We lease laser welding cells to sheet-metal shops, and our own fitters keep them running.
We need a new cell: a six-axis robot arm with a laser head, and a table that carries the work.

1. Volume: 200 cells a year.
2. Work: steel sheets 380 × 750 mm, 4 mm thick, with straight seams up to 400 mm along the long side.
3. Arm: 1.2 m reach to the wrist centre and 10 kg payload. The tool flange is to ISO 9409-1-40-4-M6, because some customers fit other tools.
4. The beam stays within 0.1 mm of the seam, whichever way the seam is run.
5. One person loads the next sheet while the last is welded, always from the same place, at a work height of 850 to 1000 mm. The beam is off for at most 8 s between sheets.
6. The loader is shielded from spatter and has no direct view of the weld. The outer laser enclosure and its interlocks are ours.
7. Floor space is 3.2 × 2.4 m with the arm parked. Total mass is at most 1.7 t.
8. We supply the control cabinet (400 V three-phase, 24 V), the 1070 nm laser with its QBH fibre, argon at 0.2 bar, and cooling water at 4 bar in 6 mm hose. A camera must see the joint through the head.
9. Halls reach 45 °C. The arm is sealed to IP54.
10. With the drives off, every axis holds its load, and each can be freed on its own.
11. Fitters change the parts that wear out, cables and optics glass among them, on site. Play that comes with wear in a joint is taken up without a new drive.
12. Leave a way to bring a supply to the middle of the table later, with nothing across the floor.
13. The maker should be a machine builder with machining, welding, sheet-metal and assembly shops, and with regular suppliers of castings, forgings, mouldings, gears, heat treatment, coatings, motors and electronics.

---

**Getting sheets in and out**

The loading rule settles the layout. Two fixed fixtures would make the loader walk between them. So would a shuttle with two plates, whose free plate lies now on one side of the welding place and now on the other. So I take a turntable with two stations, 1800 mm across, and its axis 1510 mm from axis 1 of the arm. Its rim then passes 1510 − 900 − 380 = 230 mm from the pedestal's base plate.

The fixture face lies at 865 + 35 + 20 = 920 mm. The seam runs 424 mm from the table's axis, about 1085 mm from axis 1. To cover ±222 mm of seam, axis 1 swings only ±14°.

The table top is 25 mm aluminium plate, about 172 kg. In steel it would weigh 500 kg and push a 1.5 t cell past 1.7 t. It turns on a bought slewing ring with outer teeth. A 110 N m gear motor drives the ring through 99:17, which gives about 640 N m before losses. With roughly 90 kg m² to turn, the table reaches 60°/s in under 0.2 s, so half a turn takes about 3.2 s. A solenoid bolt then locks the top, and each station has its own proximity switch.

Amber laser-filter acrylic screens part the stations. They reach 790 mm from the axis and so sweep through the head's place. The table may therefore turn only with the arm swung away.

A portal of 50 mm tube stands over the table, with a drop tube between the two screens. It is empty now, with a 22 mm way through its gland for the later supply. The screens leave a gap of 110 mm round it, which would show the weld, so an aluminium tube of that width stands there on the table top. The screens are pushed up to it before their screws are tightened. At its foot, below the fixture plates, a 24 mm hole toward each station lets the later supply out.

**Arm proportions and torque**

The links are 150 mm forward, 475 mm to the elbow and 600 mm to the wrist centre: 1225 mm of reach. The worst static case for axis 2 is the arm held out level. With estimated masses of 25 kg for the lower arm, 30 kg for the elbow, 9 kg for the forearm and 4 kg for the wrist, and 10 kg of tool 181 mm past the wrist, I get 58 + 140 + 73 + 42 + 123 = 436 N m. A 6.4 N m motor through 110.8:1 gives about 650 N m after losses. Its 8 N m brake holds 887 N m.

Axis 3 needs about 150 N m at most and is rated 230. Axes 4 and 5 each see 10 kg × 9.81 × 0.181 m = 18 N m and are rated 33 and 24. Axis 6 is rated 8 N m, so a full 10 kg tool may sit 80 mm off its axis. The laser head adds up to about 7 kg and is nearly balanced there.

**Gears that a fitter can set**

Bought hollow reducers would be quick to fit, but a worn one is replaced whole. I use three spur stages for each of axes 1 to 4. On axes 1 to 3 they run in oil round a hollow spindle, through which the cables pass. Axes 1 and 2 share one iron housing, and their gears are alike.

The teeth of the slower stages taper 1° a flank. A locked M5 screw shifts each lay shaft against a wave spring until its mesh has 0.02 mm of play, and wear is taken up the same way. These screws don't reach the motor pinions' meshes, and close pilots would hold the motors where they are. So the motors of axes 1 to 4 have 0.3 mm of play round their pilots. Bedded afresh in sealant, each can be slid 0.15 mm toward its wheel, which closes 2 × 0.15 × tan 20° = 0.11 mm of play. The table's motor has 0.8 mm, which closes 0.29 mm. Such pilots don't centre a motor, so each is also set at assembly, to 0.06 mm of play in its mesh, and the table's to 0.2 mm. The brakes of axes 2 to 4 come off with their motors, so the arm beyond the joint must be propped or slung before a motor is loosened, and the oil of axes 2 and 3 let out. The wheels are 16MnCr5, hobbed, case-hardened and ground. At axis 2's 1200 N m peak the output tooth carries 1200 / 0.13 = 9.2 kN. With a form factor of 3.3 that is 9200 × 3.3 / (32 × 2.5) = 380 MPa at the root, against a fatigue limit of about 430 MPa for case-hardened teeth. That leaves out shock, uneven contact, reversal and the pressure on the flanks, so root and flank have to be worked out with them before release.

The play on axis 1 adds up as 0.02/130 + 0.02/57/6.1 + 0.06/38.5/27.3 = 0.27 mrad, or 0.3 mm at the seam. That is three times what the brief allows on reversal.

**A slim wrist without cables**

Motors at the wrist would give short drives, but they would load the arm 600 mm further out and take cables across axis 4, which turns ±200°. I put both wrist motors in the elbow. Two toothed belts turn a 15 mm tube and an 8 mm rod inside the forearm, and spur, crown and bevel gears finish the job at 43.5:1 and 38.4:1. None of the arm's own wiring passes axis 4. The price is more meshes: I estimate 1.3 and 1.7 mrad of play, about 0.3 mm each at the focus.

**Castings, covers and frames**

At 200 a year the large housings are sand castings, with 1.5° draft and 3 mm of stock on most machined faces. Foot, shoulder and lower arm are ductile iron with walls of 11 mm and more. An aluminium lower arm of the same shape would bend about 2.4 times as far. The elbow hangs on axis 2, so it is A356 with 6.5 mm walls. The seats of the axis 3 spindle's bearings are 0.06% tight. Aluminium outgrows steel by about 9.5 × 10⁻⁶ per kelvin, so they grip to roughly 80 °C.

The wrist fork and tilt housing are small and intricate, so they are investment-cast. The forearm is turned from aluminium bar. The bulky covers are ABS mouldings with 3 mm walls and foam seals, and steel sleeves take the load of their screws.

Pedestal, plinth and stand are cut and welded steel. Welding warps them, so the pedestal's top starts as 32 mm plate and is faced to 30 mm afterwards. The slewing seat is also milled after welding.

**Welding head**

The beam enters through a QBH receiver, passes a beam splitter that lets the camera see the joint, and meets an f = 150 mm lens. From the lens centre to the focus is 82 + 50 + 20 − 1.6 = 150.4 mm, which puts the focus 20 mm below the nozzle. The cover glass sits in the nozzle and comes off with four M4 screws. Lens and barrel stay put, so the tool point is kept. Water runs round the beam in the mirror block, and argon sweeps the glass. Fibre and hoses come with the laser and clamp to M6 threads on head plate and forearm.

**Cables, assembly and service**

The harness runs loose through the spindles of axes 1 to 3, in plastic liners. On axis 1 it twists 180° over 290 mm, or 620° a metre, so I treat it as a wear part. Its clip in the foot faces down onto the closed pedestal top. To change it, the fitter lifts the 250 kg arm off its three M16 bolts by the cast eye. That puts hands under a hung load, so the pedestal's top needs a lidded opening below the foot, with the middle web cut back, to reach clip and plugs while the arm stays bolted down; the top's stiffness is then to be worked out.

The gear trains of axes 1 to 3 are meshed on the bench and carried into their cases by the lids. Then the foot, lower arm, elbow, forearm and wrist follow, and last the harness, oil and covers. Windows over and under the wrist belts let a fitter check and tension them. With the pulley clamps loosened there, the wrist draws out forward. Slackening a belt or a clamp parts axis 5 or 6 from its brake, so the head must be propped first.

**Check against the brief**

- Sheet and seam: met, 445 mm of seam.
- Reach and flange: met, 1225 mm and the ISO pattern.
- Payload: met statically; fast moves are to be tested.
- Beam within 0.1 mm either way: missed. Reversing axis 1 costs 0.3 mm, and the wrist axes about as much where gravity doesn't hold them on one flank. Until a weld test in both directions shows 0.1 mm, close seams must be run in one direction only, without reversing axis 1, 4 or 6. The index bolt's clearances also let the sheet shift ±0.1 mm, so the camera must find each seam afresh. To open both directions, the controller takes each path from a camera run made the same way as the weld, since a straight seam reverses none of these three axes; that run counts in the 8 s. Tooth accuracy rests on outside grinding and lapping, to be tested.
- Loading: met, from one place at 920 mm. Brake and bolt hold the table at rest, but nothing in the model keeps it from being started while the loader reaches in; the buyer must say whether the enclosure's interlocks will.
- Beam-off time: about 3.5 s for table and bolt, plus the arm's moves and the camera run; 8 s is to be tested.
- Shielding: missed in part. The tube on the table top fills the gap between the screens, but they are 302 mm high, so from the table's far edge an eye above about 1.71 m sees the weld. The screens must grow to 380 mm, which lifts that eye height to 924 + 321 × 1324 / 409 = 1963 mm and still clears the portal's beam. The model turns the table with axis 1 swung 60° aside. The wrist is then about 1300 mm from the table's axis and the head reaches 400 mm from it, so screens of any height pass clear at 790 mm. The lock that lets the table turn only with the arm there has to be worked out first.
- Floor: met, 2.90 × 2.17 m.
- Mass: 1.5 t by estimate, to be weighed.
- Cabinet, laser, gas, water and camera: connections provided, and the camera looks through the beam's own lens; flow and picture are to be tested.
- 45 °C and IP54: to be tested. I estimate that the set gear play is used up when the gears run 16 K warmer than their case. Their rise in steady work has to be worked out before release; if it comes near that, the play must be set wider, at a cost in accuracy.
- Holding and freeing: met for the arm. All six motors have brakes, and each has its own release button, which needs the cabinet's 24 V. On axes 2 to 6 they hold 887, 302, 76, 56 and 50 N m, against loads of 436, 150, 18, 18 and 8. Through the wrist's gears, axis 4 moves axes 5 and 6 with it when freed, and axis 5 moves axis 6. The table's brake has no button and is freed from the cabinet.
- Repairs on site: met for glass, but missed for cables until they can be changed with the arm bolted down. Changing a belt through its window is to be tested.
- Play from wear: met. Screws reset the two slower stages of axes 1 to 4, and shims the wrist's crown and bevel gears. The motors of axes 1 to 4 and the table are slid in their screw holes until their pinions' meshes close. The wrist's spur pairs have no adjustment, so they are stocked as spare pairs, ready pressed on their shafts.
- Later supply: met, from overhead: in at an end plug of the portal's beam, down the drop tube and out at the foot of the tube on the table top.
- Volume: the processes suit 200 a year; not costed.

One more limit: with the head upright, its barrel meets the forearm about 6° before one end of axis 5's travel, and its fibre receiver about 7° before the other, so with the head upright the controller keeps axis 5 within ±105°.

The model that follows doesn't have the opening in the pedestal's top or the taller screens yet. Both hold up its release, and so do a weld test in both directions and the sums still owed on the gears' teeth and their warming.

design.py (build123d, millimetres) builds the pieces and their assembly, and ends with product, the parts list, where each made piece names the folder of its shop programs. Its other words: bodies: what moves as one, the first standing still; joins: how the copies of a body hold; joints: a tree, each at 0 in the pose drawn; loops: pins that close a linkage; couples: gears, screws, belts and cables; followers: pushed along until they touch; order: each copy with the way it comes from, and how far; show: about six seconds of the product at work; stands: false if it is held, hung or bolted down; mounted: what a wall, door or bench holds; pushed: stays until it is moved on; bends: pressed aside as the other moves; yearly: how many are made in a year; spec: the ratings, loads, sizes and flows of such a product; drives: what moves each axis; tools: tool points with their payload; harnesses: wires and cables with their ends, holds and runs, cut to length; tolerances: datums, sizes and fits that matter, by piece. Part 1 of 6:

FILE: design.py
"""Laser welding cell: a six-axis arm (1.2 m, 10 kg) on a pedestal, a two-station turntable and a portal."""

import functools
import math
from bisect import bisect
from collections import defaultdict, namedtuple
from contextlib import contextmanager
from itertools import accumulate

from build123d import *


# The arm's pieces have X forward, Y to its left and Z up.
# An outline is a band drawn counter-clockwise round circles (u, v, radius); a negative radius is a hollow corner.

Gear = namedtuple("Gear", "module teeth")
Stage = namedtuple("Stage", "pinion wheel width taper", defaults=[0])
Bolts = namedtuple("Bolts", "count size circle")
Seal = namedtuple("Seal", "free fitted")
Stop = namedtuple("Stop", "angle inner outer post damper seat top block reach")
Motor = namedtuple("Motor", "name rating square length cap pilot circle screw shaft socket sockets grams")
Train = namedtuple("Train", "name stages seats lid_bearings bearings floor top set_from")
Spindle = namedtuple("Spindle", "bore collar hub length bearing bearing_at seal tail_bearing tail_at tail_seal link_bolts wheel_bolts lid lid_screw")


class Ring(namedtuple("Ring", "name bore outside width grams", defaults=[0])):
    """A bearing or seal, with the shaft (k5 or m5) and the housing bore (M6) that a bearing is pressed to."""

    journal = property(lambda ring: ring.bore + (0.006 if ring.bore <= 10 else LIGHT_FIT if ring.bore <= 50 else 0.02))
    seat = property(lambda ring: ring.outside - LIGHT_FIT)
    alloy_seat = property(lambda ring: round(ring.outside * (1 - ALLOY_GRIP), 2))  # the housing is warmed to take the ring
    sliding_seat = property(lambda ring: ring.outside + LIGHT_FIT)  # H6


# ---- Axes
SHOULDER_X, SHOULDER_Z, LOWER_ARM, FOREARM, FLANGE_X = 150, 486.5, 475, 600, 65
POSE = {1: 0, 2: 5, 3: -3, 4: 0, 5: -10, 6: 0}
SEAM = [(14, 17, -9.3, 29, -18, -30), (7.1, 14.6, -6.2, 15.6, -16.3, -15.9), (0, 13.8, -5.2, 0, -15.6, 0), (-7.1, 14.6, -6.2, -15.6, -16.3, 15.9), (-14, 17, -9.3, -29, -18, 30)]  # taught points, the nozzle 20 over the sheet
RANGES = {1: (-180, 180), 2: (-63, 136), 3: (-235, 55), 4: (-200, 200), 5: (-115, 115), 6: (-400, 400)}
RATINGS = {1: (490, 900, 180), 2: (650, 1200, 180), 3: (230, 400, 185), 4: (33, 70, 385), 5: (24, 50, 400), 6: (8, 12, 460)}  # rated and peak N m, degrees a second

# ---- Shop standards
STOCK, DRAFT, LEAD_IN, COVER_WALL = 3, 1.5, 0.5, 3
INNER_ROUND, OUTER_ROUND, SHUT_OFF = COVER_WALL / 2, 1.5 * COVER_WALL, 3.5  # where a cover's walls meet; degrees by which the edges of its notches lean
PLATE_BREAK, MILLED_BREAK, BREAK_DEPTH = 0.3, 0.5, 1  # chamfers on the cut edges that a hand meets; the depth of the chamfer mill's point
SHRINK_FIT, LIGHT_FIT, SLIP_FIT, PILOT_FIT, MOULD_DRAFT = 0.03, 0.01, 0.04, 0.12, 1
PITCH = {3: 0.5, 4: 0.7, 5: 0.8, 6: 1, 8: 1.25, 10: 1.5, 12: 1.75, 16: 2}
FINE_PITCH, DOWEL_FIT, DOWEL_PLAY, DOWEL_POSITION, DOWEL_SLOT = 1.5, 0.03, 0.1, 0.06, 1
ALLOY_GRIP = 0.0006  # interference of a bearing in aluminium, as a share of its diameter: the fit holds to 80 C
SET_BACKLASH, FIXED_BACKLASH, MOTOR_BACKLASH, TABLE_BACKLASH, TOOTH_TAPER = 0.02, 0.04, 0.06, 0.2, 1  # of a mesh that is set at assembly, one on fixed centres, a motor's and the table's; degrees a flank
NUTS = {3: (5.5, 2.4), 4: (7, 3.2), 5: (8, 4.7), 6: (10, 5.2)}  # ISO 4032: across flats, height
LIMITERS = {5: 7, 6: 8}  # outside of the steel sleeves that take a screw's load off a plastic cover
FOAM_STRIP, FOAM_GASKET, RUBBER_GASKET, THIN_GASKET = Seal(3, 2), Seal(1.5, 1), Seal(1.5, 1.2), Seal(1, 0.8)
PLUG, PLUG_PITCH, PLUG_LENGTH = 8, 1, 8  # DIN 906
CLEARANCE = {3: 3.4, 4: 4.5, 5: 5.5, 6: 6.6, 8: 9, 10: 11, 12: 13.5, 16: 18.5}
HEAD = {3: 5.5, 4: 7, 5: 8.5, 6: 10, 8: 13, 10: 16, 12: 18, 16: 24}
KEYS = {8: (2, 2, 1.2), 10: (3, 3, 1.8), 15: (5, 5, 3), 20: (6, 6, 3.5), 30: (8, 7, 4)}  # DIN 6885 by shaft: width, height, depth of the seat

# ---- Bearings and seals
B688, B608, B6000, B6001 = Ring("688", 8, 16, 5), Ring("608", 8, 22, 7), Ring("6000", 10, 26, 8), Ring("6001", 12, 28, 8)
B6802, B6002, B6202, B6205 = Ring("6802", 15, 24, 5), Ring("6002", 15, 32, 9), Ring("6202", 15, 35, 11), Ring("6205", 25, 52, 15)
B6803, B6302, B6305 = Ring("6803", 17, 26, 5), Ring("deep groove ball bearing 6302", 15, 42, 13, 82), Ring("deep groove ball bearing 6305", 25, 62, 17, 230)
FOREARM_BEARING, FOREARM_TAIL_BEARING = Ring("C3 deep groove ball bearing 61914", 70, 100, 16, 340), Ring("C3 sealed ball bearing 61909", 45, 68, 12, 130)
CHEEK_BEARING, FLANGE_BEARING = Ring("C3 sealed ball bearing 61808", 40, 52, 7, 34), Ring("preloaded back-to-back pair, angular contact ball bearing 71906", 30, 47, 9, 48)
FOREARM_SEAL, FLANGE_SEAL = Ring("Forearm seal", 80, 100, 7, 35), Ring("Flange seal", 32, 42, 4, 4)
FOREARM_TAIL_SEAL, CHEEK_SEAL = Ring("Forearm tail seal", 52, 68, 8, 20), Ring("Cheek seal", 40, 47, 4, 3)

# ---- Servo motors; cap is (diameter, length), shaft (diameter, length), socket the pinion's (diameter, depth, screw), sockets the plugs' distances from the flange
MOTOR_1 = Motor("Axis 1 motor", "1.5 kW 4.8 N m, brake 8 N m", 100, 162, (86, 53), 95, 115, 8, (22, 28), (12, 20, 5), (29, 48), 5900)
MOTOR_2 = MOTOR_1._replace(name="Axis 2 motor", rating="2 kW 6.4 N m, brake 8 N m", sockets=(30, 56), grams=6700)
MOTOR_3 = Motor("Axis 3 motor", "750 W 2.4 N m, brake 3 N m", 80, 125, (70, 30), 70, 90, 5, (19, 19), (12, 20, 5), (75, 101), 3100)
MOTOR_4 = Motor("Axis 4 motor", "200 W 0.64 N m, socket shaft, brake 1.3 N m", 60, 92, (52, 18), 50, 70, 4, (14, 18), (8, 14, 3), (56, 80), 1300)
WRIST_MOTOR = MOTOR_4._replace(name="Wrist motor", rating="200 W 0.64 N m, brake 1.3 N m", shaft=(11, 36), socket=None)
MOTOR_FLANGE, MOTOR_PILOT, MOTOR_PLUG = 10, 3, 8
MOTOR_SHIFT, TABLE_MOTOR_SHIFT = 0.3, 0.8  # play round the pilots, in which a motor is set to its mesh's backlash, at assembly and again after wear

# ---- Spur trains, output stage first; heights run from the output face toward the motor
FIRST_STAGE = Stage(Gear(1, 19), Gear(1, 77), 12)
FOREARM_STAGE = Stage(Gear(0.8, 17), Gear(0.8, 49), 8, TOOTH_TAPER)
BIG = Train("Shoulder", (Stage(Gear(2.5, 17), Gear(2.5, 104), 32, TOOTH_TAPER), Stage(Gear(1.5, 17), Gear(1.5, 76), 18, TOOTH_TAPER), FIRST_STAGE), (30, 20), (B6305, B6202), (B6205, B6202), 54, 152, -1)
MID = Train("Elbow", (Stage(Gear(1.5, 17), Gear(1.5, 112), 24, TOOTH_TAPER), Stage(Gear(1.25, 17), Gear(1.25, 64), 14, TOOTH_TAPER), FIRST_STAGE), (20, 15), (B6302, B6000), (B6202, B6000), 34, 111, 1)
SMALL = Train("Forearm", (Stage(Gear(1, 17), Gear(1, 119), 12, TOOTH_TAPER), FOREARM_STAGE, FOREARM_STAGE), (10, 10), (B608, B608), (B608, B608), 47, 101, -1)
THRUST_T, THRUST_RELIEF, SET_TRAVEL, SET_SCREW, SET_WALL, WAVE_SPRING = 3, 0.5, 1.5, 5, 7, Seal(5, 2.5)  # a screw shifts each lay shaft against a spring, until its tapered teeth close
SHAFT_ANGLES = {1: (208, 117, 105), 2: (-70, -39, -139), 3: (145, 233, 278), 4: (-35, 45, 75)}  # from each shaft to the next
MOTOR_TURN = {1: 0, 2: 115, 3: 90, 4: 90}
BIG_SPINDLE = Spindle(60, 152, 88, 152, Ring("taper roller bearing 32928", 140, 190, 32, 2500), 18, Ring("Shoulder seal", 140, 170, 12, 150),
                      Ring("taper roller bearing 32916", 80, 110, 20, 540), 118, Ring("Shoulder tail seal", 80, 100, 10, 45), Bolts(20, 8, 116), Bolts(12, 10, 118), 14, 6)
MID_SPINDLE = Spindle(42, 100, 60, 87, Ring("25 degree angular contact ball bearing 71918", 90, 125, 18, 560), 13, Ring("Elbow seal", 100, 125, 7, 55),
                      Ring("25 degree angular contact ball bearing 71911", 55, 80, 13, 180), 64, Ring("Elbow tail seal", 60, 75, 8, 22), Bolts(12, 8, 68), Bolts(12, 6, 76), 14, 5)
SPINDLE_NUT, SEAL_SLEEVE, RETAINER, RETAINER_BOLTS = Ring("Spindle nut", 50, 70, 11, 140), 11, (102, 3), Bolts(6, 4, 92)  # the axis 3 bearings stand back to back, and the nut preloads them
SHIM, LINK_PILOT, LID_GAP, LID_RIM, LID_SCREW_INSET = 0.5, 3, 5, 15.5, 8
LID_SCREWS = {1: 26, 2: 20, 3: 14}
OIL_PLUGS = {1: [(-60, 118), (60, -118)], 2: [(0, 130), (-120, -50)], 3: [(-105, -28)]}  # axis 2 is filled at its first, up to its second
OIL_FILLER = (-70, -110)  # on top of the axis 1 case
OIL_DRAIN_Y, OIL_DRAIN_Z = -12, 208  # under the sump of the axis 2 case
STOPS = {2: Stop(105, 119, 155, 7.5, 14, 4, 28, 12, 150), 3: Stop(-90, 79, 107, 9.5, 16, 2, 12, 20, 102)}  # the lug's angle and radii, half angles of post and damper, the damper's heights; the abutments' angle and reach
STOP_PLAY, DAMPER_WALL, LID_DOWEL, JACK_SCREW = 1, 3, (6, 28), 6
ZERO_NOTCHES, NOTCH, ZERO_DOT = {1: (-90, 99), 2: (0, 99), 3: (90, 68)}, 6, 2  # angle and inner radius of the notches that one gauge blade enters when the axis stands at zero

# ---- Foot
FOOT_FRONT, FOOT_REAR, FOOT_HALF, FOOT_LOW, FOOT_HIGH, FOOT_WALL = 276, -369, 242, 95, 150, 13
NECK_RADIUS, DECK_Z, AXIS_1_Z = 122, 126, 148
FOOT_STEP_X, FOOT_BOX_HALF = -150, 138
FOOT_BOLTS, FOOT_SEAT, SLEEVE = [(254, 0), (-107, 212), (-107, -212)], 42, (25, 16)
STOP_PIN_X, STOP_PIN, STOP_PIVOT_Z, STOP_SLOT, STOP_SWING, STOP_TOP, DAMPER = 212, 18, 62, 34, 16, 180, (5, 6)
STOP_LUG = (4 - STOP_PIN_X, 0)
PANEL_HALF, PANEL_LOW, PANEL_HIGH, PANEL_T = 122, 14, 130, 3
PANEL_X, PANEL_RIM = FOOT_REAR - RUBBER_GASKET.fitted, (16, 15)
FOOT_EARTHS, ARM_EARTH, PANEL_EARTH, RING_TERMINAL = [(-330, 0), (-330, 36)], (-42, 0), (35, 40), 0.8
PANEL_SCREWS = [(y, z) for y in (-114, 0, 114) for z in (22, 122)]
POWER_SOCKET, SIGNAL_SOCKET = (-42, 54), (68, 54)
POWER_SOCKET_HOLES, POWER_SOCKET_HOLE, ROUND_SOCKET_HOLES, ROUND_SOCKET_HOLE = (103, 32), (86, 36), (20, 20), 21  # housing size 16B; M23 square flange
BRAKE_BOARD, BRAKE_BOARD_AT, BRAKE_BOARD_POST, BUTTON_PITCH, BRAKE_PLUG_X = (190, 32), (0, 96), 10, 20, 77
BRAKE_BOARD_SCREWS = [(x, y) for x in (-90, 90) for y in (-11, 11)] + [(k * BUTTON_PITCH, 0) for k in (-2, 0, 2)]
GUARD_POST, GUARD_T, FINGER_HOLE = 6, 2, 16
BRAKE_AMPS, BRAKE_INLET_NETS, LINK_NETS = {1: 0.6, 2: 0.6, 3: 0.4, 4: 0.3, 5: 0.3, 6: 0.3}, ("+24V", "RELEASE", "GND", "GND"), ("+24V", "GND", "TX+", "TX-", "RX+", "RX-", "GND")
LINK_PLUG, BATTERY_PLUG, RESOLVER_PLUG_X, RESOLVER_PLUG_PITCH, BOARD_CORNER = (-40, -38), (-30, 56), -10, 18, 2
MEASURING_BOARD, MEASURING_BOARD_AT, MEASURING_BOARD_HOLES = (100, 130), (-262, 30), (90, 120)
BOARD_T, BOARD_POST, TRAY_Z, TRAY_T, TRAY_TONGUE, BATTERY_AT, BATTERY_H = 1.6, 8, 112, 3, -180, (-262, -75), 20
TRAY_SCREWS = [(x, y) for x in (-300, -195) for y in (-108, 108)]

# ---- Shoulder
CASE_1 = [(0, 0, 165), (-134, 71, 77), (-203, 62, 30), (-176, 0, 60), (-203, -62, 30), (-134, -71, 77)]
CASE_2 = [(0, 0, 167), (-55, -201, 22), (60, -236, 48), (106, -186, 60)]
CASE_EDGE, CASE_WALL, AXIS_2_Y = 26, 12, -110
EYE_AT, EYE, EYE_HOLE, EYE_T = (-150, 124), 66, 38, 20
CABLE_COVER = [(150, 490, 88), (-93, 356, 30), (-103, 270, 20), (102, 270, 20), (152, 350, -30)]
CABLE_COVER_PLAN = [(300, 240, 10), (-30, 240, 10), (-88, 84, 40), (-118, -90, 10), (300, -90, 10)]
CABLE_COVER_Y, COVER_POST, COVER_POST_CIRCLE = (-49, 160), 115, 124
COVER_FLOOR, COVER_STRIP, THICK_STRIP, STRIP_WIDTH = 301.5, Seal(6, 4), Seal(9, 6), 7  # the cable cover seals on foam against both cases and motor 1
TIE_POST, SHOULDER_TIE_POST, CLIP_BORE, CLIP_EYE = 75, (-78, -104), 22, (20, 0, -11.2)
LINER_WALL, LINER_PROUD = 1.5, 2  # a plastic tube keeps the harness off each spindle's steel
COVER_BACK_SCREWS, COVER_NOTCH, HUB_COVER_RIM = [(-123, 310), (-42, 442), (-102, 390)], (-123, 314.5, 362.5), 3
GROMMET, GROMMET_T, GROMMET_AT, GROMMET_HOLES, GROMMET_SLIT = 26, 6, (43, 147), (7.5, 6.5), 0.2

# ---- Lower arm; rows are (Z, X from, X to, Y from, Y to, fullness, parting)
ARM_PARTING, ARM_OUTSIDE, ARM_WALL, AXIS_3_Y = -170, -222, 11, -142
ARM_ROWS = [(z, -half, half, far, near, 4, ARM_PARTING) for z, half, far, near in ((40, 96, -216, -116), (130, 85, -216, -119), (195, 76, -215, -124), (345, 63, -213, -139), (450, 60, -213, -145))]
ARM_HUBS = {2: (0, 118, 150, AXIS_2_Y, 20), 3: (LOWER_ARM, 86, 100, AXIS_3_Y, 18)}  # height, radius, hand hole, spindle face, floor
ARM_TIE_BARS, TIE_HORN = {2: (17, 100), 3: (15, LOWER_ARM - 116)}, 32

# ---- Elbow; rows are (X, Z from, Z to, left, right, fullness, parting)
NOSE_X, NOSE_FRONT, ELBOW_SEAM_X, ELBOW_WALL = 120, 205, -42, 6.5
ELBOW_ROWS = [(-180, -104, 120, -120, 98, 3.6, 0), (-100, -114, 123, -125, 100, 4, 0), (0, -122, 122, -125, 100, 4, 0), (NOSE_X + STOCK, -120, 118, -124, 100, 4, 0)]
ELBOW_END = (50, "dome")
NOSE_ROWS = [(NOSE_X - STOCK, -121, 119, -125, 101, 4, 0), (140, -114, 111, -116, 97, 3.6, 0), (162, -96, 99, -98, 91, 2.6, 0), (182, -87, 89, -87, 86, 2.1, 0), (NOSE_FRONT + STOCK, -81, 81, -81, 81, 2, 0)]
NOSE_SCREWS, NOSE_DOWELS = [(y, z) for y in (94, -70) for z in (-87, 87)], [(78, 98), (-54, -99)]
NOSE_PORTS, NOSE_SET_THREAD = [(72, 18), (42, -56)], 21
ELBOW_BULGE, ELBOW_BULGE_Y = (-158, -50, -78, 22), 140
LOAD_PAD, LOAD_PAD_Y = [(84, 48), (26, 48), (55, -8)], 126
ELBOW_POSTS, ELBOW_TIE_POST = [(-128, 62), (-72, -88)], (-66, 28)
TIE_ARM, TIE_ARM_TURN = (44, 12, 20), -27  # reach, thickness and width of the bar that holds the harness at the far end of axis 3
BELT_WINDOW, BELT_PAD_Z, BELT_PAD_T, BELT_COVER_LAP = (10, 103, -50, 50, 14), 120.5, 8, 14  # over and under the wrist belts

# ---- Forearm and wrist drive
FOREARM_COLLAR_X, FOREARM_STEPS = NOSE_FRONT + 2, [(128, 222), (128, 112, 345), (112, 104, 488)]
FOREARM_BORE, FOREARM_THROAT, FOREARM_BEARING_X, FOREARM_BOLTS = 74, 25, 178, Bolts(8, 5, 58)
FOREARM_HUB, TAIL_SLEEVE, SEAL_BOSS = 48, 11, (80, 9)  # the output wheel's seat; the tail seal's track, and its boss on the motor plate
MOTOR_PLATE = [(0, 0, 76), (-44, -77, 8), (44, -77, 8), (72, -64, 8), (104, -24, 8), (104, 30, 8), (44, 77, 8), (-44, 77, 8)]
MOTOR_PLATE_SCREWS, MOTOR_PLATE_DOWELS = [(0, 71), (-50, 50), (-70, 0), (-50, -50), (0, -71), (72, -64), (54, 52)], [(-24, 72), (24, -72)]
BELT_PITCH, BELT_LENGTH, BELT_WIDTHS, BELT_PLAY, BELT_CENTRES, PULLEY_TEETH = 3, 348, {5: 15, 6: 9}, 0.5, 78.5, (20, 96)  # GT3
PULLEY_X, SLIDE_POSTS, SLIDE_T, SLIDE_EARS, SLIDE_EYE = {5: 81, 6: 69}, {5: 40, 6: 50}, 5, 44, (35, 11)
TUBE, TUBE_BORE, TUBE_SOCKET, SOCKET_DEPTH, ROD, WRIST_SEAT = 15, 10, 12, 19, 8, 10
SHAFT_FLAT, HUB_WALL, HUB_LENGTH, HUB_SLITS, HUB_SCREW, HUB_SCREW_AT = 0.7, 11.5, 10.5, (0.8, 2.5), 4, (5, 5.5, -7)  # the pulleys' clamp hubs; the screw's distances from bore and pulley, and its head's seat
THRUST_WASHER, WASHER_PLAY, SHAFT_FLOAT = 13, 0.2, 0.5  # a washer between their pinions locates tube and rod in the wrist, and their rear ends float
TUBE_SEAL, ROD_SEAL = Ring("Drive tube seal", TUBE, 21, 3, 2), Ring("Drive shaft seal", ROD, TUBE_SOCKET, 3, 1)

# ---- Wrist, about its centre
WRIST_D, WRIST_REAR, WRIST_PLATE, CHEEK_IN, CHEEK_OUT, WRIST_COVER_T = 104, -100, 12, 28, 50, 3
WRIST_SCREWS, WRIST_DOWELS, WRIST_SEAT_X = [(y, z) for y in (-13, 13) for z in (-42, 42)], [(31, 32), (-31, -32)], -64
WRIST_COVER = [(0, 0, 55.5), (-68, 0, 20)]
CROWN_PINION, CROWN = Gear(1.5, 14), Gear(1.5, 56)  # the cheeks' bevel pairs are cut as crown wheels on spur pinions
CROWN_RIM, CROWN_TIP, CROWN_FLANK, CROWN_ROOT, CROWN_BACK, CROWN_BORE = (41, 47), 1.2, 1.35, 1.9, 49, 42
BEVELS, BEVEL_PRESSURE, BEVEL_WEB_X = Stage(Gear(1.75, 12), Gear(1.75, 24), 7.5), 25, 17.5  # the straight bevel pair behind the flange
IDLER_SEAT, IDLER_HUB, IDLER_WEB, IDLER_KEY, IDLER_TURN, IDLER_END, IDLER_WASHER = 15, 24, 4.5, 8, 45, 46.5, (4.3, 20, 1.25)
FORK_PORTS, TILT_PORT_X = {"cheeks": [(0, 40.5), (0, -40.5)], "spurs": [(-86, 0)]}, 20
WRIST_SPURS = {5: Stage(Gear(0.8, 19), Gear(0.8, 43), 9), 6: Stage(Gear(0.8, 31), Gear(0.8, 31), 8)}
PINION_NOSE, PINION_BEARING_X, WRIST_ROOM_X, WRIST_WHEEL_X, TUBE_PINION_WIDTH = -40.5, -51, -72, -76, 12
TILT_BALL, TILT_NOSE, TILT_HALF, TILT_FRONT, TRUNNION_Y, CAP_T = 71, 64, 27.5, 47, 26, 7
TRUNNION_ANGLES, TRUNNION_SCREW_RADIUS, CAP_BOLTS = (90, 135, 180, 225, 270), 16.3, Bolts(4, 3, 56)
CROWN_BOLTS, CROWN_SCREW_SEAT, CROWN_DOWEL, CROWN_DOWEL_AT = Bolts(6, 6, 28), 6.5, (5, 16), (15, 120)  # the rear four of the circle, class 12.9 at 15 N m, and two dowels
FLANGE_WHEEL_BOLTS = Bolts(6, 4, 19)
FLANGE_D, FLANGE_T, FLANGE_RECESS, FLANGE_PIN, FLANGE_BOLTS = 50, 7, 25, 6, Bolts(4, 6, 40)  # ISO 9409-1-40-4-M6

# ---- Welding head, from the flange face
ADAPTER, HEAD_PLATE_T, ADAPTER_BOLTS = (63, 20), 12, Bolts(4, 5, 52)
BEAM_X, CAMERA_X, FILTER_X, HEAD_HALF, BEAM_BORE, OPTIC_THREAD = 82, 205, 134, 35, 30, 24
MIRROR_BLOCK, CAMERA_BLOCK = (32, 152, -44, 52), (152, 248, -24, 34)
HEAD_SCREWS, CAMERA_BLOCK_SCREWS = [(y, z) for y in (-26, 26) for z in (-32, 32)], [(-24, -8), (24, -8)]
COLLIMATOR_BOLTS, CAMERA_BOLTS, FOCUS_BOLTS = Bolts(4, 4, 58), Bolts(4, 4, 74), Bolts(4, 5, 72)
MIRROR_LENGTHS, MIRROR_SCREW, SIGHT_Z, LENS, GAS_INLET_AT, CAMERA_H, FIBRE_RECEIVER_H = (64, 46), 12, 6, (38, 6), 54, 46, 82
LENS_CORD, GAS_WAY_AT, GAS_WAY, GAS_FITTING_H = Seal(2, 1.6), (35, 0), 4, 28
GAS_SPOT_FACE, GAS_SEAT_X, GAS_RING = 24, 46, Ring("Gas sealing ring", 12, 16, 1.5)  # port M12 x 1.5 to DIN 3852
FOCAL_LENGTH, COVER_GLASS_T, OBJECTIVE, BARREL_SCREW_SEAT, NOZZLE_TIP = 150, 2, (25, 20), 30, (16, 12)  # the focus lies 20 beyond the nozzle
SPIGOT, SPIGOT_H, NOZZLE_SPIGOT_H, NOZZLE_BOLTS, NOZZLE_TURN, HEAD_DOWELS = 48, 3, 3.4, Bolts(4, 4, 72), 20, [(24, 9), (-24, -9)]
WATER_PORTS, WATER_WAY, WATER_TURN_Y = [(BEAM_X - 30, -19), (BEAM_X + 30, -19)], 7, 22
HEAD_ANCHORS, FOREARM_ANCHORS, ANCHOR = (42, 68), (400, 426), (6, 12)  # threads on the right side for the clamps of the laser source's lines
COLLIMATOR_LENGTH, CAMERA_TUBE_D, CAMERA_TUBE_LENGTH, FOCUS, NOZZLE_LENGTH, OPTIC_FLANGE = 83, 65, 144, (96, 82), 50, 6

# ---- Pedestal
PEDESTAL_X, PEDESTAL_HALF, PEDESTAL_H, PEDESTAL_TOP, PLATE = (-310, 410), 300, 250, 30, 20
PEDESTAL_BASE_X, PEDESTAL_BASE_HALF, PEDESTAL_RIBS, PEDESTAL_RIB = (-380, 490), 400, (-135, 230), 85
PEDESTAL_TOP_BLANK = 32  # the plate that the top is faced from

# ---- Table, about its axis
TABLE_X, PLINTH_HALF, PLINTH_H, SKIN_T, SKIN_FLANGE, SKIN_GAP = -1510, 700, 400, 2, 97, 2
FRAME_HALF, FRAME_TUBE, FRAME_WALL, FLOOR_PAD = 600, 80, 5, (160, 10)
SKIN_SCREWS, SKIN_SCREW_OFFSET, TABLE_SOCKETS = (-450, 0, 450), 622, [(-40, 120), (40, 120)]
STAND_HALF, STAND_HEAD_HALF, STAND_RIB_FOOT, STAND_TOP, STAND_PLATE, STAND_WALL = 400, 515, 585, 755, 25, 12
DRUM, DRUM_H, DRUM_T, TOP_D, TOP_Z, TOP_T = 800, 81, 3, 1800, 840, 25
SLEW = Stage(Gear(5, 17), Gear(5, 99), 45)
SLEW_BORE, SLEW_RACE, SLEW_SEAT, SLEW_INNER_BOLTS, SLEW_OUTER_BOLTS = 304, 400, 30, Bolts(12, 12, 340), Bolts(12, 12, 450)
TABLE_MOTOR_BODY, TABLE_MOTOR_LENGTH, TABLE_MOTOR_BOLTS, TABLE_SHAFT, TABLE_MOTOR_FLANGE = 120, 280, Bolts(4, 10, 165), 30, 14
INDEX_AT, INDEX_PIN, INDEX_BUSH, INDEX_STROKE, TABLE_TIE_POST = (360, 135), 16, 26, 14, (-150, 335)
SWITCH_RADIUS, SWITCH_ANGLES = 380, (160, 148)  # each station has its own switch and flag, and neither flag reaches the other switch within the half turn
SWITCH_ENDS, FLAG_DROP, INDEX_SLOT, DOWEL_BUSH, BUSH_LENGTH = (-36, 62), 12, 2, 18, 16
SLEW_SPIGOT, SLEW_DOWELS, HAND_HOLE, HAND_HOLE_ANGLES = 5, Bolts(2, 10, 450), 100, (55, 116)
HATCH, HATCH_LAP, STAND_EARTHS, PLINTH_TIE_POST, SKIN_EARTH = (560, 200), 24, [(70, 440), (70, 385), (130, 480)], (0, 440), (-100, 120)
SCREEN_Y, SCREEN_H, PROFILE, PANE_T, PANE_GROOVE = (55, 790), 302, 30, 5, 6
SCREEN_TUBE, SCREEN_TUBE_BOLTS, SUPPLY_HOLE = (2 * SCREEN_Y[0], 10), Bolts(4, 5, 100), (24, 20)  # outside and wall; the hole's diameter and height
FIXTURE_X, FIXTURE_HALF, FIXTURE_T, RISER, RISER_X, RISER_Y, RISER_SCREW = (130, 640), 420, 20, (200, 40, 35), (236, 496), (-400, 400), 80
CLAMP_X, CLAMP_Y, CLAMP_HOLES, CLAMP_PIVOT, CLAMP_REACH, CLAMP_SWING = 616, (-290, 340), (26, 36), (0, 36), 62, 80
WORK, WORK_PINS = (200, 580, 375, 4), [(196, -300), (196, 300), (366, 379)]  # the sheet being welded: X from, X to, half width, thickness
PORTAL_HALF, PORTAL_H, PORTAL_TUBE, PORTAL_WALL, DROP_Z, GLAND_LENGTH = 1005, 1320, 50, 3, 1100, 72

IRON, CAST_ALLOY, ALLOY, STEEL, GEAR_STEEL, SHAFT_STEEL = "ductile iron", "aluminium A356", "aluminium 6061-T6", "mild steel S235", "case-hardening steel 16MnCr5", "alloy steel 42CrMo4"
PLASTIC, WHITE_PLASTIC = "ABS V0", "#f2f2f0 plastic"
WHITE, GREY, BLACK, BRIGHT, ANODISED = "#f2f2f0 paint", "#c4c4c4 paint", "#262626 paint", "steel", "anodised aluminium"


# ================================================================ Views, outlines and features


def polar(radius, angle, centre=(0, 0)):
    return (centre[0] + radius * math.cos(math.radians(angle)), centre[1] + radius * math.sin(math.radians(angle)))


class View(namedtuple("View", "u v n origin", defaults=[Vector()])):
    """A sketch plane: points are (u, v), heights run along n."""

    def at(self, point, height):
        return self.origin + self.u * point[0] + self.v * point[1] + self.n * height

    def about(self, *origin):
        return self._replace(origin=Vector(*origin))

    def seat(self, point, height, way=1, turn=0):
        """The place of a piece whose Z runs along n (way 1) or against it."""
        return Plane(self.at(point, height), self.at(polar(1, turn), 0) - self.origin, self.n * way).location


X, Y, Z, CENTRE = Vector(1, 0, 0), Vector(0, 1, 0), Vector(0, 0, 1), (0, 0)
PLAN, SIDE, END = View(X, Y, Z), View(X, Z, Y), View(Y, Z, X)
AXIS_VIEWS = {1: PLAN.about(0, 0, AXIS_1_Z), 2: SIDE.about(SHOULDER_X, AXIS_2_Y, SHOULDER_Z), 3: SIDE.about(0, AXIS_3_Y, 0), 4: View(Y, Z, -X).about(NOSE_FRONT, 0, 0)}
TRAINS, SPINDLES, MOTORS = {1: BIG, 2: BIG, 3: MID, 4: SMALL}, {1: BIG_SPINDLE, 2: BIG_SPINDLE, 3: MID_SPINDLE}, {1: MOTOR_1, 2: MOTOR_2, 3: MOTOR_3, 4: MOTOR_4, 5: WRIST_MOTOR, 6: WRIST_MOTOR}


def disc(diameter, centre=CENTRE):
    return [(*centre, diameter / 2)]


def oblong(u0, u1, v0, v1, r=0):
    return [(u1 - r, v1 - r, r), (u0 + r, v1 - r, r), (u0 + r, v0 + r, r), (u1 - r, v0 + r, r)]


def corners(size, centre=CENTRE):
    return [(centre[0] + a * size[0] / 2, centre[1] + b * size[1] / 2) for a, b in ((1, 1), (-1, 1), (-1, -1), (1, -1))]


def pad(size, r=0, centre=CENTRE):
    return [(*p, r) for p in corners((size[0] - 2 * r, size[1] - 2 * r), centre)]


def sharp(*points):
    return [(*p, 0) for p in points]


def grown(outline, by):
    return [(u, v, r + by) for u, v, r in outline]


def sector(inner, outer, first, last, r):
    """A block between two radii and two angles, with radial ends and rounded corners."""
    return [(*polar(radius, angle + side * math.degrees(math.asin(r / radius))), r) for radius, angle, side in ((outer - r, first, 1), (outer - r, last, -1), (inner + r, last, -1), (inner + r, first, 1))]


def circle_of(bolts, first=0, centre=CENTRE):
    return [polar(bolts.circle / 2, first + 360 * k / bolts.count, centre) for k in range(bolts.count)]


def arcs_of(outline):
    """Each circle's share of the outline: centre, radius, first angle and sweep."""
    if len(outline) == 1:
        return [(outline[0][:2], outline[0][2], 0, 360)]
    normals = [math.degrees(math.atan2(b[1] - a[1], b[0] - a[0]) - math.acos((a[2] - b[2]) / math.dist(a[:2], b[:2]))) for a, b in zip(outline, outline[1:] + outline[:1])]
    return [((u, v), r, a, (b - a) % 360 if r >= 0 else -((a - b) % 360)) for (u, v, r), a, b in zip(outline, normals[-1:] + normals, normals)]


def sketch(view, outline, height):
    if len(outline) == 1:
        return Face(Wire.make_circle(outline[0][2], Plane(view.at(outline[0], height), view.u, view.n)))
    arcs = [[view.at(polar(r, first + sweep * k / 2, centre), height) for k in range(3)] for centre, r, first, sweep in arcs_of(outline)]
    edges = []
    for arc, following in zip(arcs, arcs[1:] + arcs[:1]):
        if (arc[0] - arc[2]).length > 1e-6:
            edges.append(Edge.make_three_point_arc(*arc))
        if (arc[2] - following[0]).length > 1e-6:
            edges.append(Edge.make_line(arc[2], following[0]))
    return Face(Wire(edges))


def spaced_on(outline, count, shift=0):
    """Points at even steps round an outline."""
    rim = sketch(PLAN, outline, 0).outer_wire()
    return [(round(p.X, 1), round(p.Y, 1)) for p in (rim.position_at((k + shift) / count) for k in range(count))]


def prism(view, outline, start, end):
    return Solid.extrude(sketch(view, outline, start), view.n * (end - start))


def boss(view, outline, start, end, edge=0, draft=DRAFT):
    """An outline drawn with draft from start to end, its far edge rounded."""
    way, base = view.n * (end - start), sketch(view, outline, start)
    solid = Solid.extrude_taper(base if base.normal_at().dot(way) > 0 else -base, way, draft) if draft else Solid.extrude(base, way)
    return solid.fillet(edge, solid.faces().sort_by(Axis((0, 0, 0), way))[-1].edges()) if edge else solid


def spun(view, point, profile):
    """A profile of (radius, height) revolved about a point of the view."""
    section_face = Face(Wire.make_polygon([view.at((point[0] + r, point[1]), h) for r, h in profile]))
    return Solid.revolve(section_face, 360, Axis(view.at(point, 0), view.n))


def remove(*solids):
    add(list(solids), mode=Mode.SUBTRACT)


Feature = namedtuple("Feature", "kind view where size start end more")
Casting = namedtuple("Casting", "skin rooms")
FEATURES, PIECES, MAKERS = [], {}, {}


def note(kind, view, where, size, start, end, **more):
    """Keeps a feature's sizes with its piece, for the programs."""
    FEATURES.append(Feature(kind, view, where, size, start, end, more))


def made(material, finish, **words):
    """Lists the piece that the function builds, under the function's name."""

    def listed(build):
        folder = build.__name__.removeprefix("make_")
        name = folder.replace("_", " ").capitalize()

        @functools.wraps(build)
        def piece():
            FEATURES.clear()
            part = build()
            part.label, part.features = name, list(FEATURES)
            return part

        PIECES[name], MAKERS[name] = {"folder": folder, "material": material, "finish": finish, **words}, piece
        return piece

    return listed


def cast(casting):
    add(casting.skin)
    for room in casting.rooms:
        remove(room)


def blank(view, outline, start, end):
    note("blank", view, outline, 0, start, end)
    extrude(sketch(view, outline, start), end - start, dir=view.n)


def pierced(outlines, thickness):
    note("pierce", PLAN, outlines, 0, thickness, 0)
    extrude([sketch(PLAN, outline, 0) for outline in outlines], thickness, dir=Z, mode=Mode.SUBTRACT)


def faced(view, outline, start, end):
    """Takes the stock off a face that stands free."""
    note("face", view, outline, 0, start, end)
    extrude(sketch(view, grown(outline, 2), end), start - end + math.copysign(1, start - end), dir=view.n, mode=Mode.SUBTRACT)


def pocket(view, outline, start, end, **more):
    note("pocket", view, outline, 0, start, end, **more)
    extrude(sketch(view, outline, end), start - end, dir=view.n, mode=Mode.SUBTRACT)


def holes(view, points, start, end, steps):
    """Round holes from start toward end, by their (radius, depth) steps."""
    way = math.copysign(1, end - start)
    profile = [(r, start + way * depth) for r, depth in [(0, steps[0][1]), *steps, (0, steps[-1][1])]]
    remove(*(spun(view, point, profile) for point in points))


def drilled(view, points, d, start, end, through=True, kind="drill"):
    note(kind, view, points, d, start, end, through=through)
    holes(view, points, start, end, [(d / 2, 0), (d / 2, abs(end - start))])


def sunk(view, points, d, start, end):
    drilled(view, points, d, start, end, False, "sink")


def reamed(view, points, d, start, end, through=False, run_out=1):
    note("ream", view, points, d, start, end, through=through, run_out=run_out)
    depth = abs(end - start)
    holes(view, points, start, end, [(d / 2, 0), (d / 2, depth)] + ([] if through else [(d / 2 - 0.1, depth), (d / 2 - 0.1, depth + run_out)] if run_out else [(0.1, depth + 0.6 * (d / 2 - 0.1))]))


def dowel_seats(view, points, d, start, end, through=False):
    """A reamed hole for one dowel, and for the other a slot in line with it, which takes up the error in their pitch."""
    first, second = points
    line = math.degrees(math.atan2(second[1] - first[1], second[0] - first[0]))
    reamed(view, [first], d + DOWEL_FIT, start, end, through)
    pocket(view, [(*polar(side * DOWEL_SLOT / 2, line, second), (d + DOWEL_FIT) / 2) for side in (1, -1)], start, end + math.copysign(0.5, end - start) * through)


def tapped(view, points, size, start, end, through=False, pitch=None):
    pitch, depth = pitch or PITCH[size], abs(end - start)
    core = round(size - pitch + 0.01, 1)
    note("tap", view, points, size, start, end, through=through, pitch=pitch, core=core, run_out=2 * pitch)
    holes(view, points, start, end, [(size / 2, 0), (size / 2, depth)] + ([] if through else [(core / 2, depth), (core / 2, depth + 2 * pitch)]))


def grease_ports(view, points, start, end):
    """Ways through a wall, each tapped for a flush plug."""
    depth = PLUG_LENGTH + 2
    if abs(end - start) > depth + 2:
        drilled(view, points, PLUG - PLUG_PITCH, start, end)
        tapped(view, points, PLUG, start, start + math.copysign(depth, end - start), pitch=PLUG_PITCH)
    else:
        tapped(view, points, PLUG, start, end, True, PLUG_PITCH)


def bored(view, points, d, start, end, core=0, lead=LEAD_IN):
    """A round seat with its lead-in; core is the hole that is there before."""
    note("bore", view, points, d, start, end, core=core, lead=lead)
    holes(view, points, start, end, ([(d / 2 + lead, 0)] if lead else []) + [(d / 2, lead), (d / 2, abs(end - start))])


def grooved(view, inner, outer, start, end):
    note("groove", view, [CENTRE], outer, start, end, inner=inner)
    remove(spun(view, CENTRE, [(inner / 2, start), (outer / 2, start), (outer / 2, end), (inner / 2, end)]))


def broken(view, outline, face, way, side=1):
    """Chamfers the edge of a milled face that looks along way: round a pad (side 1) or round an opening."""
    depth, path = way * BREAK_DEPTH, grown(outline, side * (BREAK_DEPTH - MILLED_BREAK))
    note("edge", view, path, 0, face, face - depth, side=side)
    cone = boss(view, grown(outline, 2 * BREAK_DEPTH - side * MILLED_BREAK), face - 2 * side * depth, face + side * depth, 0, 45)
    remove(prism(view, path, face - depth, face + depth / 2).cut(cone) if side > 0 else cone)


def deburred(edges):
    """Breaks edges that the laser, the torch or the saw has cut."""
    note("deburr", PLAN, CENTRE, PLATE_BREAK, 0, 0)
    chamfer(edges, PLATE_BREAK)


def contour(start, steps, side, edge):
    """(radius, z) along steps of (diameter, end) or (diameter, diameter, end), the outer edges chamfered; side is 1 outside and -1 in a bore."""
    line = []
    for k, (*sizes, end) in enumerate(steps):
        r0, r1 = sizes[0] / 2, sizes[-1] / 2
        drops = [side * (r0 - steps[k - 1][-2] / 2) if k else edge, side * (r1 - steps[k + 1][0] / 2) if k + 1 < len(steps) else edge]
        c0, c1 = (min(max(drop, 0), edge) * (r0 == r1 > 0) for drop in drops)
        line += [(r0 - side * c0, start), (r0, start + c0), (r1, end - c1), (r1 - side * c1, end)]
        start = end
    return [p for k, p in enumerate(line) if k == 0 or math.dist(p, line[k - 1]) > 1e-6]


def turned(start, outside, inside=None, edge=LEAD_IN):
    """A body of revolution about Z."""
    inside = inside or [(0, outside[-1][-1])]
    note("turn", PLAN, CENTRE, 0, start, outside[-1][-1], outside=outside, inside=inside, edge=edge)
    profile = contour(start, outside, 1, edge) + contour(start, inside, -1, edge)[::-1]
    revolve(Face(Wire.make_polygon([(r, 0, z) for r, z in profile])), Axis.Z)


def shrink(d):
    """Interference of a hardened hub on a ground seat."""
    return 0.02 if d <= 12 else SHRINK_FIT


def pitch_radius(gear):
    return gear.module * gear.teeth / 2


def tip(gear):
    return gear.module * (gear.teeth + 2)


def centres(stage):
    return pitch_radius(stage.pinion) + pitch_radius(stage.wheel)


def ratio(stage):
    return stage.wheel.teeth / stage.pinion.teeth


def hobbed(gear, start, end, thinning=FIXED_BACKLASH / 2, taper=0, middle=0):
    """Gives the blank's rim 20 degree involute teeth, a tooth on +X. Tapered teeth thicken toward +Z, and have their nominal thickness at the middle."""
    # The arm's spur teeth are drawn as they are ground, after hardening
    note("hob", PLAN, CENTRE, gear, start, end, thinning=thinning, taper=taper, middle=middle)
    r, slope = pitch_radius(gear), math.radians(20)
    base, root, top = r * math.cos(slope), r - 1.25 * gear.module, tip(gear) / 2
    foot = max(base, root)
    blend = 0.48 * gear.module * (foot - root > gear.module / 2)
    arcs = [(0, 0.08, 0.28), (0.28, 0.6, 1)] if foot > root else [(0, 0.45, 1)]

    def rim(z):
        thickness = gear.module * math.pi / 2 - thinning + 2 * (z - middle) * math.tan(math.radians(taper))

        def point(radius, tooth, side, wider=0):
            lean = math.acos(base / max(radius, foot))
            half = thickness / (2 * r) + math.tan(slope) - slope - math.tan(lean) + lean + wider / radius
            return Vector(*polar(radius, 360 * tooth / gear.teeth + side * math.degrees(half)), z)

        spread = min(blend, 0.45 * (point(root, 0, 1) - point(root, 1, -1)).length)
        edges = []
        for k in range(gear.teeth):
            for side in (-1, 1):
                edges += [Edge.make_three_point_arc(*(point(foot + share * (top - foot), k, side) for share in arc)) for arc in arcs]
                if foot > root:
                    edges.append(Edge.make_line(point(root + blend, k, side), point(foot, k, side)))
                if blend:
                    edges.append(Edge.make_three_point_arc(*(point(root + up * blend, k, side, out * spread) for up, out in ((1, 0), (0.3, 0.3), (0, 1)))))
            edges += [Edge.make_line(point(top, k, -1), point(top, k, 1)), Edge.make_line(point(root, k, 1, spread), point(root, k + 1, -1, spread))]
        return Wire(edges)

    remove(spun(PLAN, CENTRE, [(root - 0.3, start), (top + 1, start), (top + 1, end), (root - 0.3, end)]))
    teeth = Solid.make_loft([rim(start), rim(end)], ruled=True) if taper else Solid.extrude(Face(rim(start)), Z * (end - start))
    add(teeth.cut(prism(PLAN, disc(2 * root - 0.6), start, end)))


def crown_flank(x, height):
    """The point of a crown wheel's flank that the pinion's section at x touches, at a height over the pitch plane."""
    r, slope = pitch_radius(CROWN_PINION), math.radians(20)
    base, rolling = r * math.cos(slope), x * CROWN_PINION.teeth / CROWN.teeth
    lean = math.acos(base / rolling)
    half_tooth = (CROWN.module * math.pi / 2 + SET_BACKLASH / 2) / (2 * r) + math.tan(slope) - slope - math.tan(lean) + lean
    along = (r - height - rolling) / math.sin(lean)  # on the line of action
    y, roll = along * math.cos(lean), along / base - half_tooth
    return Vector(*polar(math.hypot(x, y), math.degrees(math.atan2(y, x) - roll * CROWN_PINION.teeth / CROWN.teeth)), height)


def crown_line(height):
    """Three points of the flank at one height, from just inside the rim to just outside it."""
    ends = (CROWN_RIM[0] - 0.2, CROWN_RIM[1] + 0.1)
    middle = crown_flank(sum(ends) / 2, height)
    inner, outer = (middle + (run := crown_flank(x, height) - middle) * ((x - middle.X) / run.X) for x in ends)
    return inner, middle, outer


def gap_section(root, *flank):
    """A tooth gap about the XZ plane, from one corner of its root and the points of that flank."""
    sides = [[Vector(p.X, side * p.Y, p.Z) for p in (root, *flank)] for side in (1, -1)]
    return Wire([Edge.make_line(sides[1][0], sides[0][0]), Edge.make_line(*sides[0][:2]), Edge.make_spline(sides[0][1:]),
                 Edge.make_line(sides[0][-1], sides[1][-1]), Edge.make_spline(sides[1][:0:-1]), Edge.make_line(*sides[1][1::-1])])


def gapped(gear, sections):
    with PolarLocations(0, gear.teeth):
        add(Solid.make_loft([gap_section(*points) for points in sections]), mode=Mode.SUBTRACT, clean=False)


def crowned():
    """Cuts a crown wheel's teeth, conjugate to its pinion, into the rim; its pitch plane is z = 0, and a gap lies on +X."""
    note("crown", PLAN, CENTRE, CROWN, CROWN_TIP, -CROWN_ROOT)
    flanks = zip(*(crown_line(height) for height in (-CROWN_FLANK, 0, CROWN_TIP + 0.05)))
    gapped(CROWN, [[flank[0] + Z * (CROWN_FLANK - CROWN_ROOT), *flank] for flank in flanks])


def bevel_cones(gear):
    """A bevel gear's cone distance, and the half angles of its root, pitch and tip cones."""
    distance = math.hypot(pitch_radius(BEVELS.pinion), pitch_radius(BEVELS.wheel))
    return distance, [math.asin(pitch_radius(gear) / distance) + math.atan(share * gear.module / distance) for share in (-1.2, 0, 1)]


def bevel_tips(gear):
    """(diameter, distance from the apex) of the tips at the small and the large end."""
    distance, (_, _, top) = bevel_cones(gear)
    return [(round(2 * along * math.sin(top), 1), round(along * math.cos(top), 1)) for along in (distance - BEVELS.width, distance)]


def bevel_gap(gear, count):
    """The rays from the apex that bound one side of a gap: the root's corner, then points up the spherical involute."""
    _, (root, pitch, top) = bevel_cones(gear)
    base = math.asin(math.sin(pitch) * math.cos(math.radians(BEVEL_PRESSURE)))
    foot = max(base, pitch - 0.72 * (top - pitch))

    def involute(cone):
        unwound = math.acos(min(1, math.cos(cone) / math.cos(base)))
        return unwound / math.sin(base) - math.atan(math.tan(unwound) / math.sin(base))

    flank = []
    for cone in (foot + 1.15 * (top - foot) * (k / (count - 1)) ** 1.5 for k in range(count)):
        half_gap = (gear.module * math.pi / 2 + SET_BACKLASH / 2) / (2 * pitch_radius(gear)) - involute(pitch) + involute(cone)
        flank.append(Vector(*polar(math.sin(cone), math.degrees(half_gap)), math.cos(cone)))
    return [Vector(math.sin(root), flank[0].Y, math.cos(root)), *flank]


def bevelled(gear):
    """Cuts straight bevel teeth; the cones' apex is the origin, they open toward +Z, and a gap lies on +X."""
    distance = bevel_cones(gear)[0]
    ends = (distance - BEVELS.width - 2.2, distance + 4)
    note("bevel", PLAN, ends, gear, 0, distance)
    gapped(gear, [[ray * along for ray in bevel_gap(gear, 7)] for along in ends])


def key_outline(shaft, length, middle=0):
    r = KEYS[shaft][0] / 2
    return [(0, middle + length / 2 - r, r), (0, middle - length / 2 + r, r)]


def key_seat(shaft, start, width):
    """The seat, on +X, of the key under a hub of that width."""
    pocket(END, key_outline(shaft, width - 2, start + width / 2), shaft / 2 + 0.1, shaft / 2 - KEYS[shaft][2])


def keyway(shaft, start, end, play=SLIP_FIT):
    width, height, depth = KEYS[shaft]
    width, reach = width + play, shaft / 2 + height - depth + 0.2
    note("broach", PLAN, CENTRE, width, start, end, reach=reach)
    extrude(sketch(PLAN, oblong(0, reach, -width / 2, width / 2), start), end - start, dir=Z, mode=Mode.SUBTRACT)


def square_tube(size, wall, length):
    note("saw", PLAN, CENTRE, 0, 0, length, section={"type": "box", "w": size, "h": size, "wall": wall, "r": 2 * wall})
    extrude(sketch(PLAN, pad((size, size), 2 * wall), 0) - sketch(PLAN, grown(pad((size, size), 2 * wall), -wall), 0), length, dir=Z)

# ================================================================ Flowing bodies


def section(x, y0, y1, z0, z1, n, mid, slope, side):
    """The outline across X at x: y0 to y1 wide at height mid, z0 to z1 high. n: 2 an ellipse, 3 full, 6 nearly square; (above, below) if they differ. Both halves lean in from mid by slope, the draft."""
    y, half, edges = (y0 + y1) / 2, (y1 - y0) / 2, []
    for high, power in zip((z1 - mid, z0 - mid), n if isinstance(n, tuple) else (n, n)):
        if abs(high) < 1e-6:
            edges.append(Edge.make_line((x, y1, mid), (x, y0, mid)))
            continue
        lean = min(slope * abs(high), 0.6 * half)
        turns = [k * math.pi / 400 for k in range(401)]
        rise = [abs(math.sin(t)) ** (2 / power) if 0 < k < 400 else 0 for k, t in enumerate(turns)]
        fine = [Vector(x, y + (half - lean * r) * math.copysign(abs(math.cos(t)) ** (2 / power), math.cos(t)), mid + high * r) for t, r in zip(turns, rise)]
        run = [0, *accumulate((b - a).length for a, b in zip(fine, fine[1:]))]
        spots = [(bisect(run, s := run[-1] * k / 12) - 1, s) for k in range(1, 12)]
        points = [fine[0], *(fine[i] + (fine[i + 1] - fine[i]) * ((s - run[i]) / (run[i + 1] - run[i])) for i, s in spots), fine[-1]]
        ways = [Vector(0, -lean, way * high).normalized() * (run[-1] / 12) for way in (1, -1)]
        edges.append(Edge.make_spline(points, ways, parameters=list(range(13)), scale=False))
    return Wire([edges[side < 0], Edge.make_line((x, y0, mid), (x, y1, mid))] if side else edges)


def rounded(s, depth, how):
    """Rows that close the end s over depth: a "dome", a barrel about "y" or "z" (which narrows at its tip, for draft), or "flat" with an edge of that radius."""
    x, y0, y1, z0, z1, n, mid = s
    y, out = (y0 + y1) / 2, []
    for f in (0.12, 0.2, 0.3, 0.4, 0.5, 0.6, 0.7, 0.8, 0.87, 0.93, 0.97, 0.99, 1):
        fy, fz = {"dome": (f, f), "y": (1, f), "z": (f, 1 - (1 - f) ** 4 * 1.3), "flat": (1, 1)}[how]
        edge = abs(depth) * (1 - f) * (how == "flat")
        out.append((x + depth * (1 - math.sqrt(1 - f * f)), y + (y0 - y) * fy + edge, y + (y1 - y) * fy - edge, mid + (z0 - mid) * fz + edge, mid + (z1 - mid) * fz - edge, n, mid))
    return out


def even(rows):
    """Rows at even steps, on curves that pass through the given ones and never overshoot them: a loft through uneven sections bulges."""
    flat = [(*r[:5], *(r[5] if isinstance(r[5], tuple) else (r[5], r[5])), r[6]) for r in rows]
    steps = [math.hypot(b[0] - a[0], max(abs(v - u) for u, v in zip(a[1:5], b[1:5]))) for a, b in zip(flat, flat[1:])]
    rates = [[(v - u) / h for u, v in zip(a, b)] for a, b, h in zip(flat, flat[1:], steps)]
    slopes = [rates[0], *([2 * p * q / (p + q) if p * q > 0 else 0 for p, q in zip(a, b)] for a, b in zip(rates, rates[1:])), rates[-1]]
    out, count = [], min(max(round(sum(steps) / 15), 20), 40)
    for i in range(count):
        s, k = i * sum(steps) / (count - 1), 0
        while k < len(steps) - 1 and s > steps[k]:
            s, k = s - steps[k], k + 1
        t, h = s / steps[k], steps[k]
        r = [(1 + 2 * t) * (1 - t) ** 2 * a + t * (1 - t) ** 2 * h * p + t * t * (3 - 2 * t) * b + t * t * (t - 1) * h * q for a, b, p, q in zip(flat[k], flat[k + 1], slopes[k], slopes[k + 1])]
        out.append((*r[:5], (r[5], r[6]), r[7]))
    return out


def laid(rows, wall, start, end, past):
    rows = [(*r[:5], r[5] if len(r) > 5 else 2.5, r[6] if len(r) > 6 else (r[3] + r[4]) / 2) for r in rows]
    if wall:
        slope = lambda k, i: (rows[min(k + 1, len(rows) - 1)][i] - rows[max(k - 1, 0)][i]) / (rows[min(k + 1, len(rows) - 1)][0] - rows[max(k - 1, 0)][0])
        rows = [(r[0], *(r[i] + wall * math.hypot(1, slope(k, i)) * (1 if i % 2 else -1) for i in range(1, 5)), *r[5:]) for k, r in enumerate(rows)]
    for way, how in ((1, start), (-1, end)):
        first, rest = (rows[0], rows[1:]) if way > 0 else (rows[-1], rows[-2::-1])
        first = (first[0] + way * (wall if how else -past * bool(wall)), *first[1:])
        rows = ((rounded(first, way * max(how[0] - wall, 1), how[1]) if how else [first]) + rest)[::way]
    return even(rows)


def body(rows, wall=0.0, start=None, end=None, side=0, past=1.0, draft=1.5, at=Plane.XY):
    """A smooth solid along X through rows (x, y0, y1, z0, z1, n, mid); n and mid may be left off; mid = z0 (a flat bottom) is for solid bodies with square or dome ends only.
    start, end: (depth, "dome", "y", "z" or "flat") closes that end inside the first or last x, round or with an edge radius, and the next row lies further in than depth; None cuts it square and leaves it open.
    With wall: the room inside, which runs past an open end. side: 1 or -1 gives only what lies above or below mid; a room then reaches 1 past it, so that a half shell is the one less the other. at: where X, Y and Z lie."""
    rows = [(*r[:6], r[6] - side * bool(wall)) for r in laid(rows, wall, start, end, past)]
    near = [(rows[max(k - 1, 0)], rows[min(k + 1, len(rows) - 1)]) for k in range(len(rows))]
    steep = [min(math.hypot(1, max(abs(b[1] - a[1]), abs(b[2] - a[2])) / (b[0] - a[0])), 4) for a, b in near]
    return Solid.make_loft([at * section(*r, math.tan(math.radians(draft)) * s, side) for r, s in zip(rows, steep)])


# ================================================================ Layout of the spur trains


def levels(train):
    """Where the three wheels begin, and the roof over the last."""
    starts = list(accumulate([train.floor + 3] + [stage.width + 2 for stage in train.stages]))
    return starts[:3] + [starts[3] + 1]


def shafts(axis):
    """Centres of the slow shaft, the fast shaft and the motor."""
    spots = [CENTRE]
    for stage, angle in zip(TRAINS[axis].stages, SHAFT_ANGLES[axis]):
        spots.append(polar(centres(stage), angle, spots[-1]))
    return spots[1:]


def lid_outline(axis):
    slow, fast, motor = shafts(axis)
    return {1: CASE_1, 2: [(0, 0, 165), (*slow, 76), (*fast, 57.5)], 3: [(0, 0, 103.5), (*slow, 59), (*fast, 57.5), (*motor, 48)]}[axis]


def lid_screws(axis):
    return spaced_on(grown(lid_outline(axis), -LID_SCREW_INSET), LID_SCREWS[axis], 0.3)


def lid_dowels(axis):
    return spaced_on(grown(lid_outline(axis), -LID_SCREW_INSET), LID_SCREWS[axis], 0.8)[:: LID_SCREWS[axis] // 2]


def jacking_holes(axis):
    return spaced_on(grown(lid_outline(axis), -LID_SCREW_INSET), LID_SCREWS[axis], 0.8)[1 :: LID_SCREWS[axis] // 2]


def abutments(axis):
    """The two blocks on a lid that the damper meets just past the ends of the range."""
    stop, sense = STOPS[axis], -1 if axis == 2 else 1
    faces = [(stop.angle + sense * (end + way * (stop.damper + STOP_PLAY)), sense * way) for end, way in zip(RANGES[axis], (-1, 1))]
    return [sector(stop.inner - 18, stop.reach, *sorted((face, face + way * stop.block)), 3) for face, way in faces]


def zero_notch(axis):
    angle, inner = ZERO_NOTCHES[axis]
    return [(*polar(radius, angle), NOTCH / 2) for radius in (inner + NOTCH / 2, inner + 24)]


def lay_stack(train, k, way):
    """A lay shaft's bearing on the lid's side (way -1) or the motor's: the ring, its outer face, and the floor of its seat."""
    ring, face = (train.bearings[k], levels(train)[3]) if way > 0 else (train.lid_bearings[k], train.floor)
    behind = THRUST_T + SET_TRAVEL if way == train.set_from else WAVE_SPRING.fitted
    return ring, face + way * ring.width, face + way * (ring.width + behind)


def set_nut_seat(train, k):
    return lay_stack(train, k, train.set_from)[2] + train.set_from * SET_WALL


def motor_screws(motor, centre=CENTRE, turn=0):
    return circle_of(Bolts(4, motor.screw, motor.circle), turn + 45, centre)


def motor_pad(axis, margin):
    motor = MOTORS[axis]
    return [(*p, motor.square / 2 - motor.circle / math.sqrt(8) + margin) for p in motor_screws(motor, shafts(axis)[2], MOTOR_TURN[axis])]


def gear_room(axis, outline, ceiling, roofed=True):
    """The oil chamber, less the bosses that carry the bearings and the motor."""
    view, train, spindle = AXIS_VIEWS[axis], TRAINS[axis], SPINDLES[axis]
    with BuildPart() as room:
        add(boss(view, grown(lid_outline(axis), -LID_RIM), train.floor - 12, ceiling, 8, 0))
        if outline:
            add(boss(view, outline, train.floor, levels(train)[3], 2, 0))
        else:
            remove(prism(view, motor_pad(axis, 3), levels(train)[3], train.top))
            remove(prism(view, [(*spot, bearing.outside / 2 + 9) for spot, bearing in zip(shafts(axis), train.bearings)], levels(train)[3], train.top))
        remove(boss(view, disc(spindle.tail_bearing.outside * 1.3), train.top, spindle.tail_at - 2 * (axis == 3), 3, 0))
    return room.part


def lay_seats(axis, way):
    """The lay shafts' sliding seats on one side, with the threads of their setting screws."""
    view, train = AXIS_VIEWS[axis], TRAINS[axis]
    for k, spot in enumerate(shafts(axis)[:2]):
        ring, back, floor = lay_stack(train, k, way)
        bored(view, [spot], ring.sliding_seat, back - way * ring.width, floor)
        if way == train.set_from and axis in SPINDLES:
            sunk(view, [spot], 11, set_nut_seat(train, k) + way * 1.5, set_nut_seat(train, k))
            tapped(view, [spot], SET_SCREW, set_nut_seat(train, k), floor, through=True)


def motor_seat(axis):
    view, train, motor, spot = AXIS_VIEWS[axis], TRAINS[axis], MOTORS[axis], shafts(axis)[2]
    bored(view, [spot], motor.pilot + MOTOR_SHIFT, train.top, train.top - MOTOR_PILOT - 0.5)
    drilled(view, [spot], max(motor.shaft[0], round(tip(train.stages[2].pinion))) + 3, train.top - MOTOR_PILOT - 0.5, levels(train)[3])
    tapped(view, motor_screws(motor, spot, MOTOR_TURN[axis]), motor.screw, train.top, train.top - max(2 * motor.screw, 11))
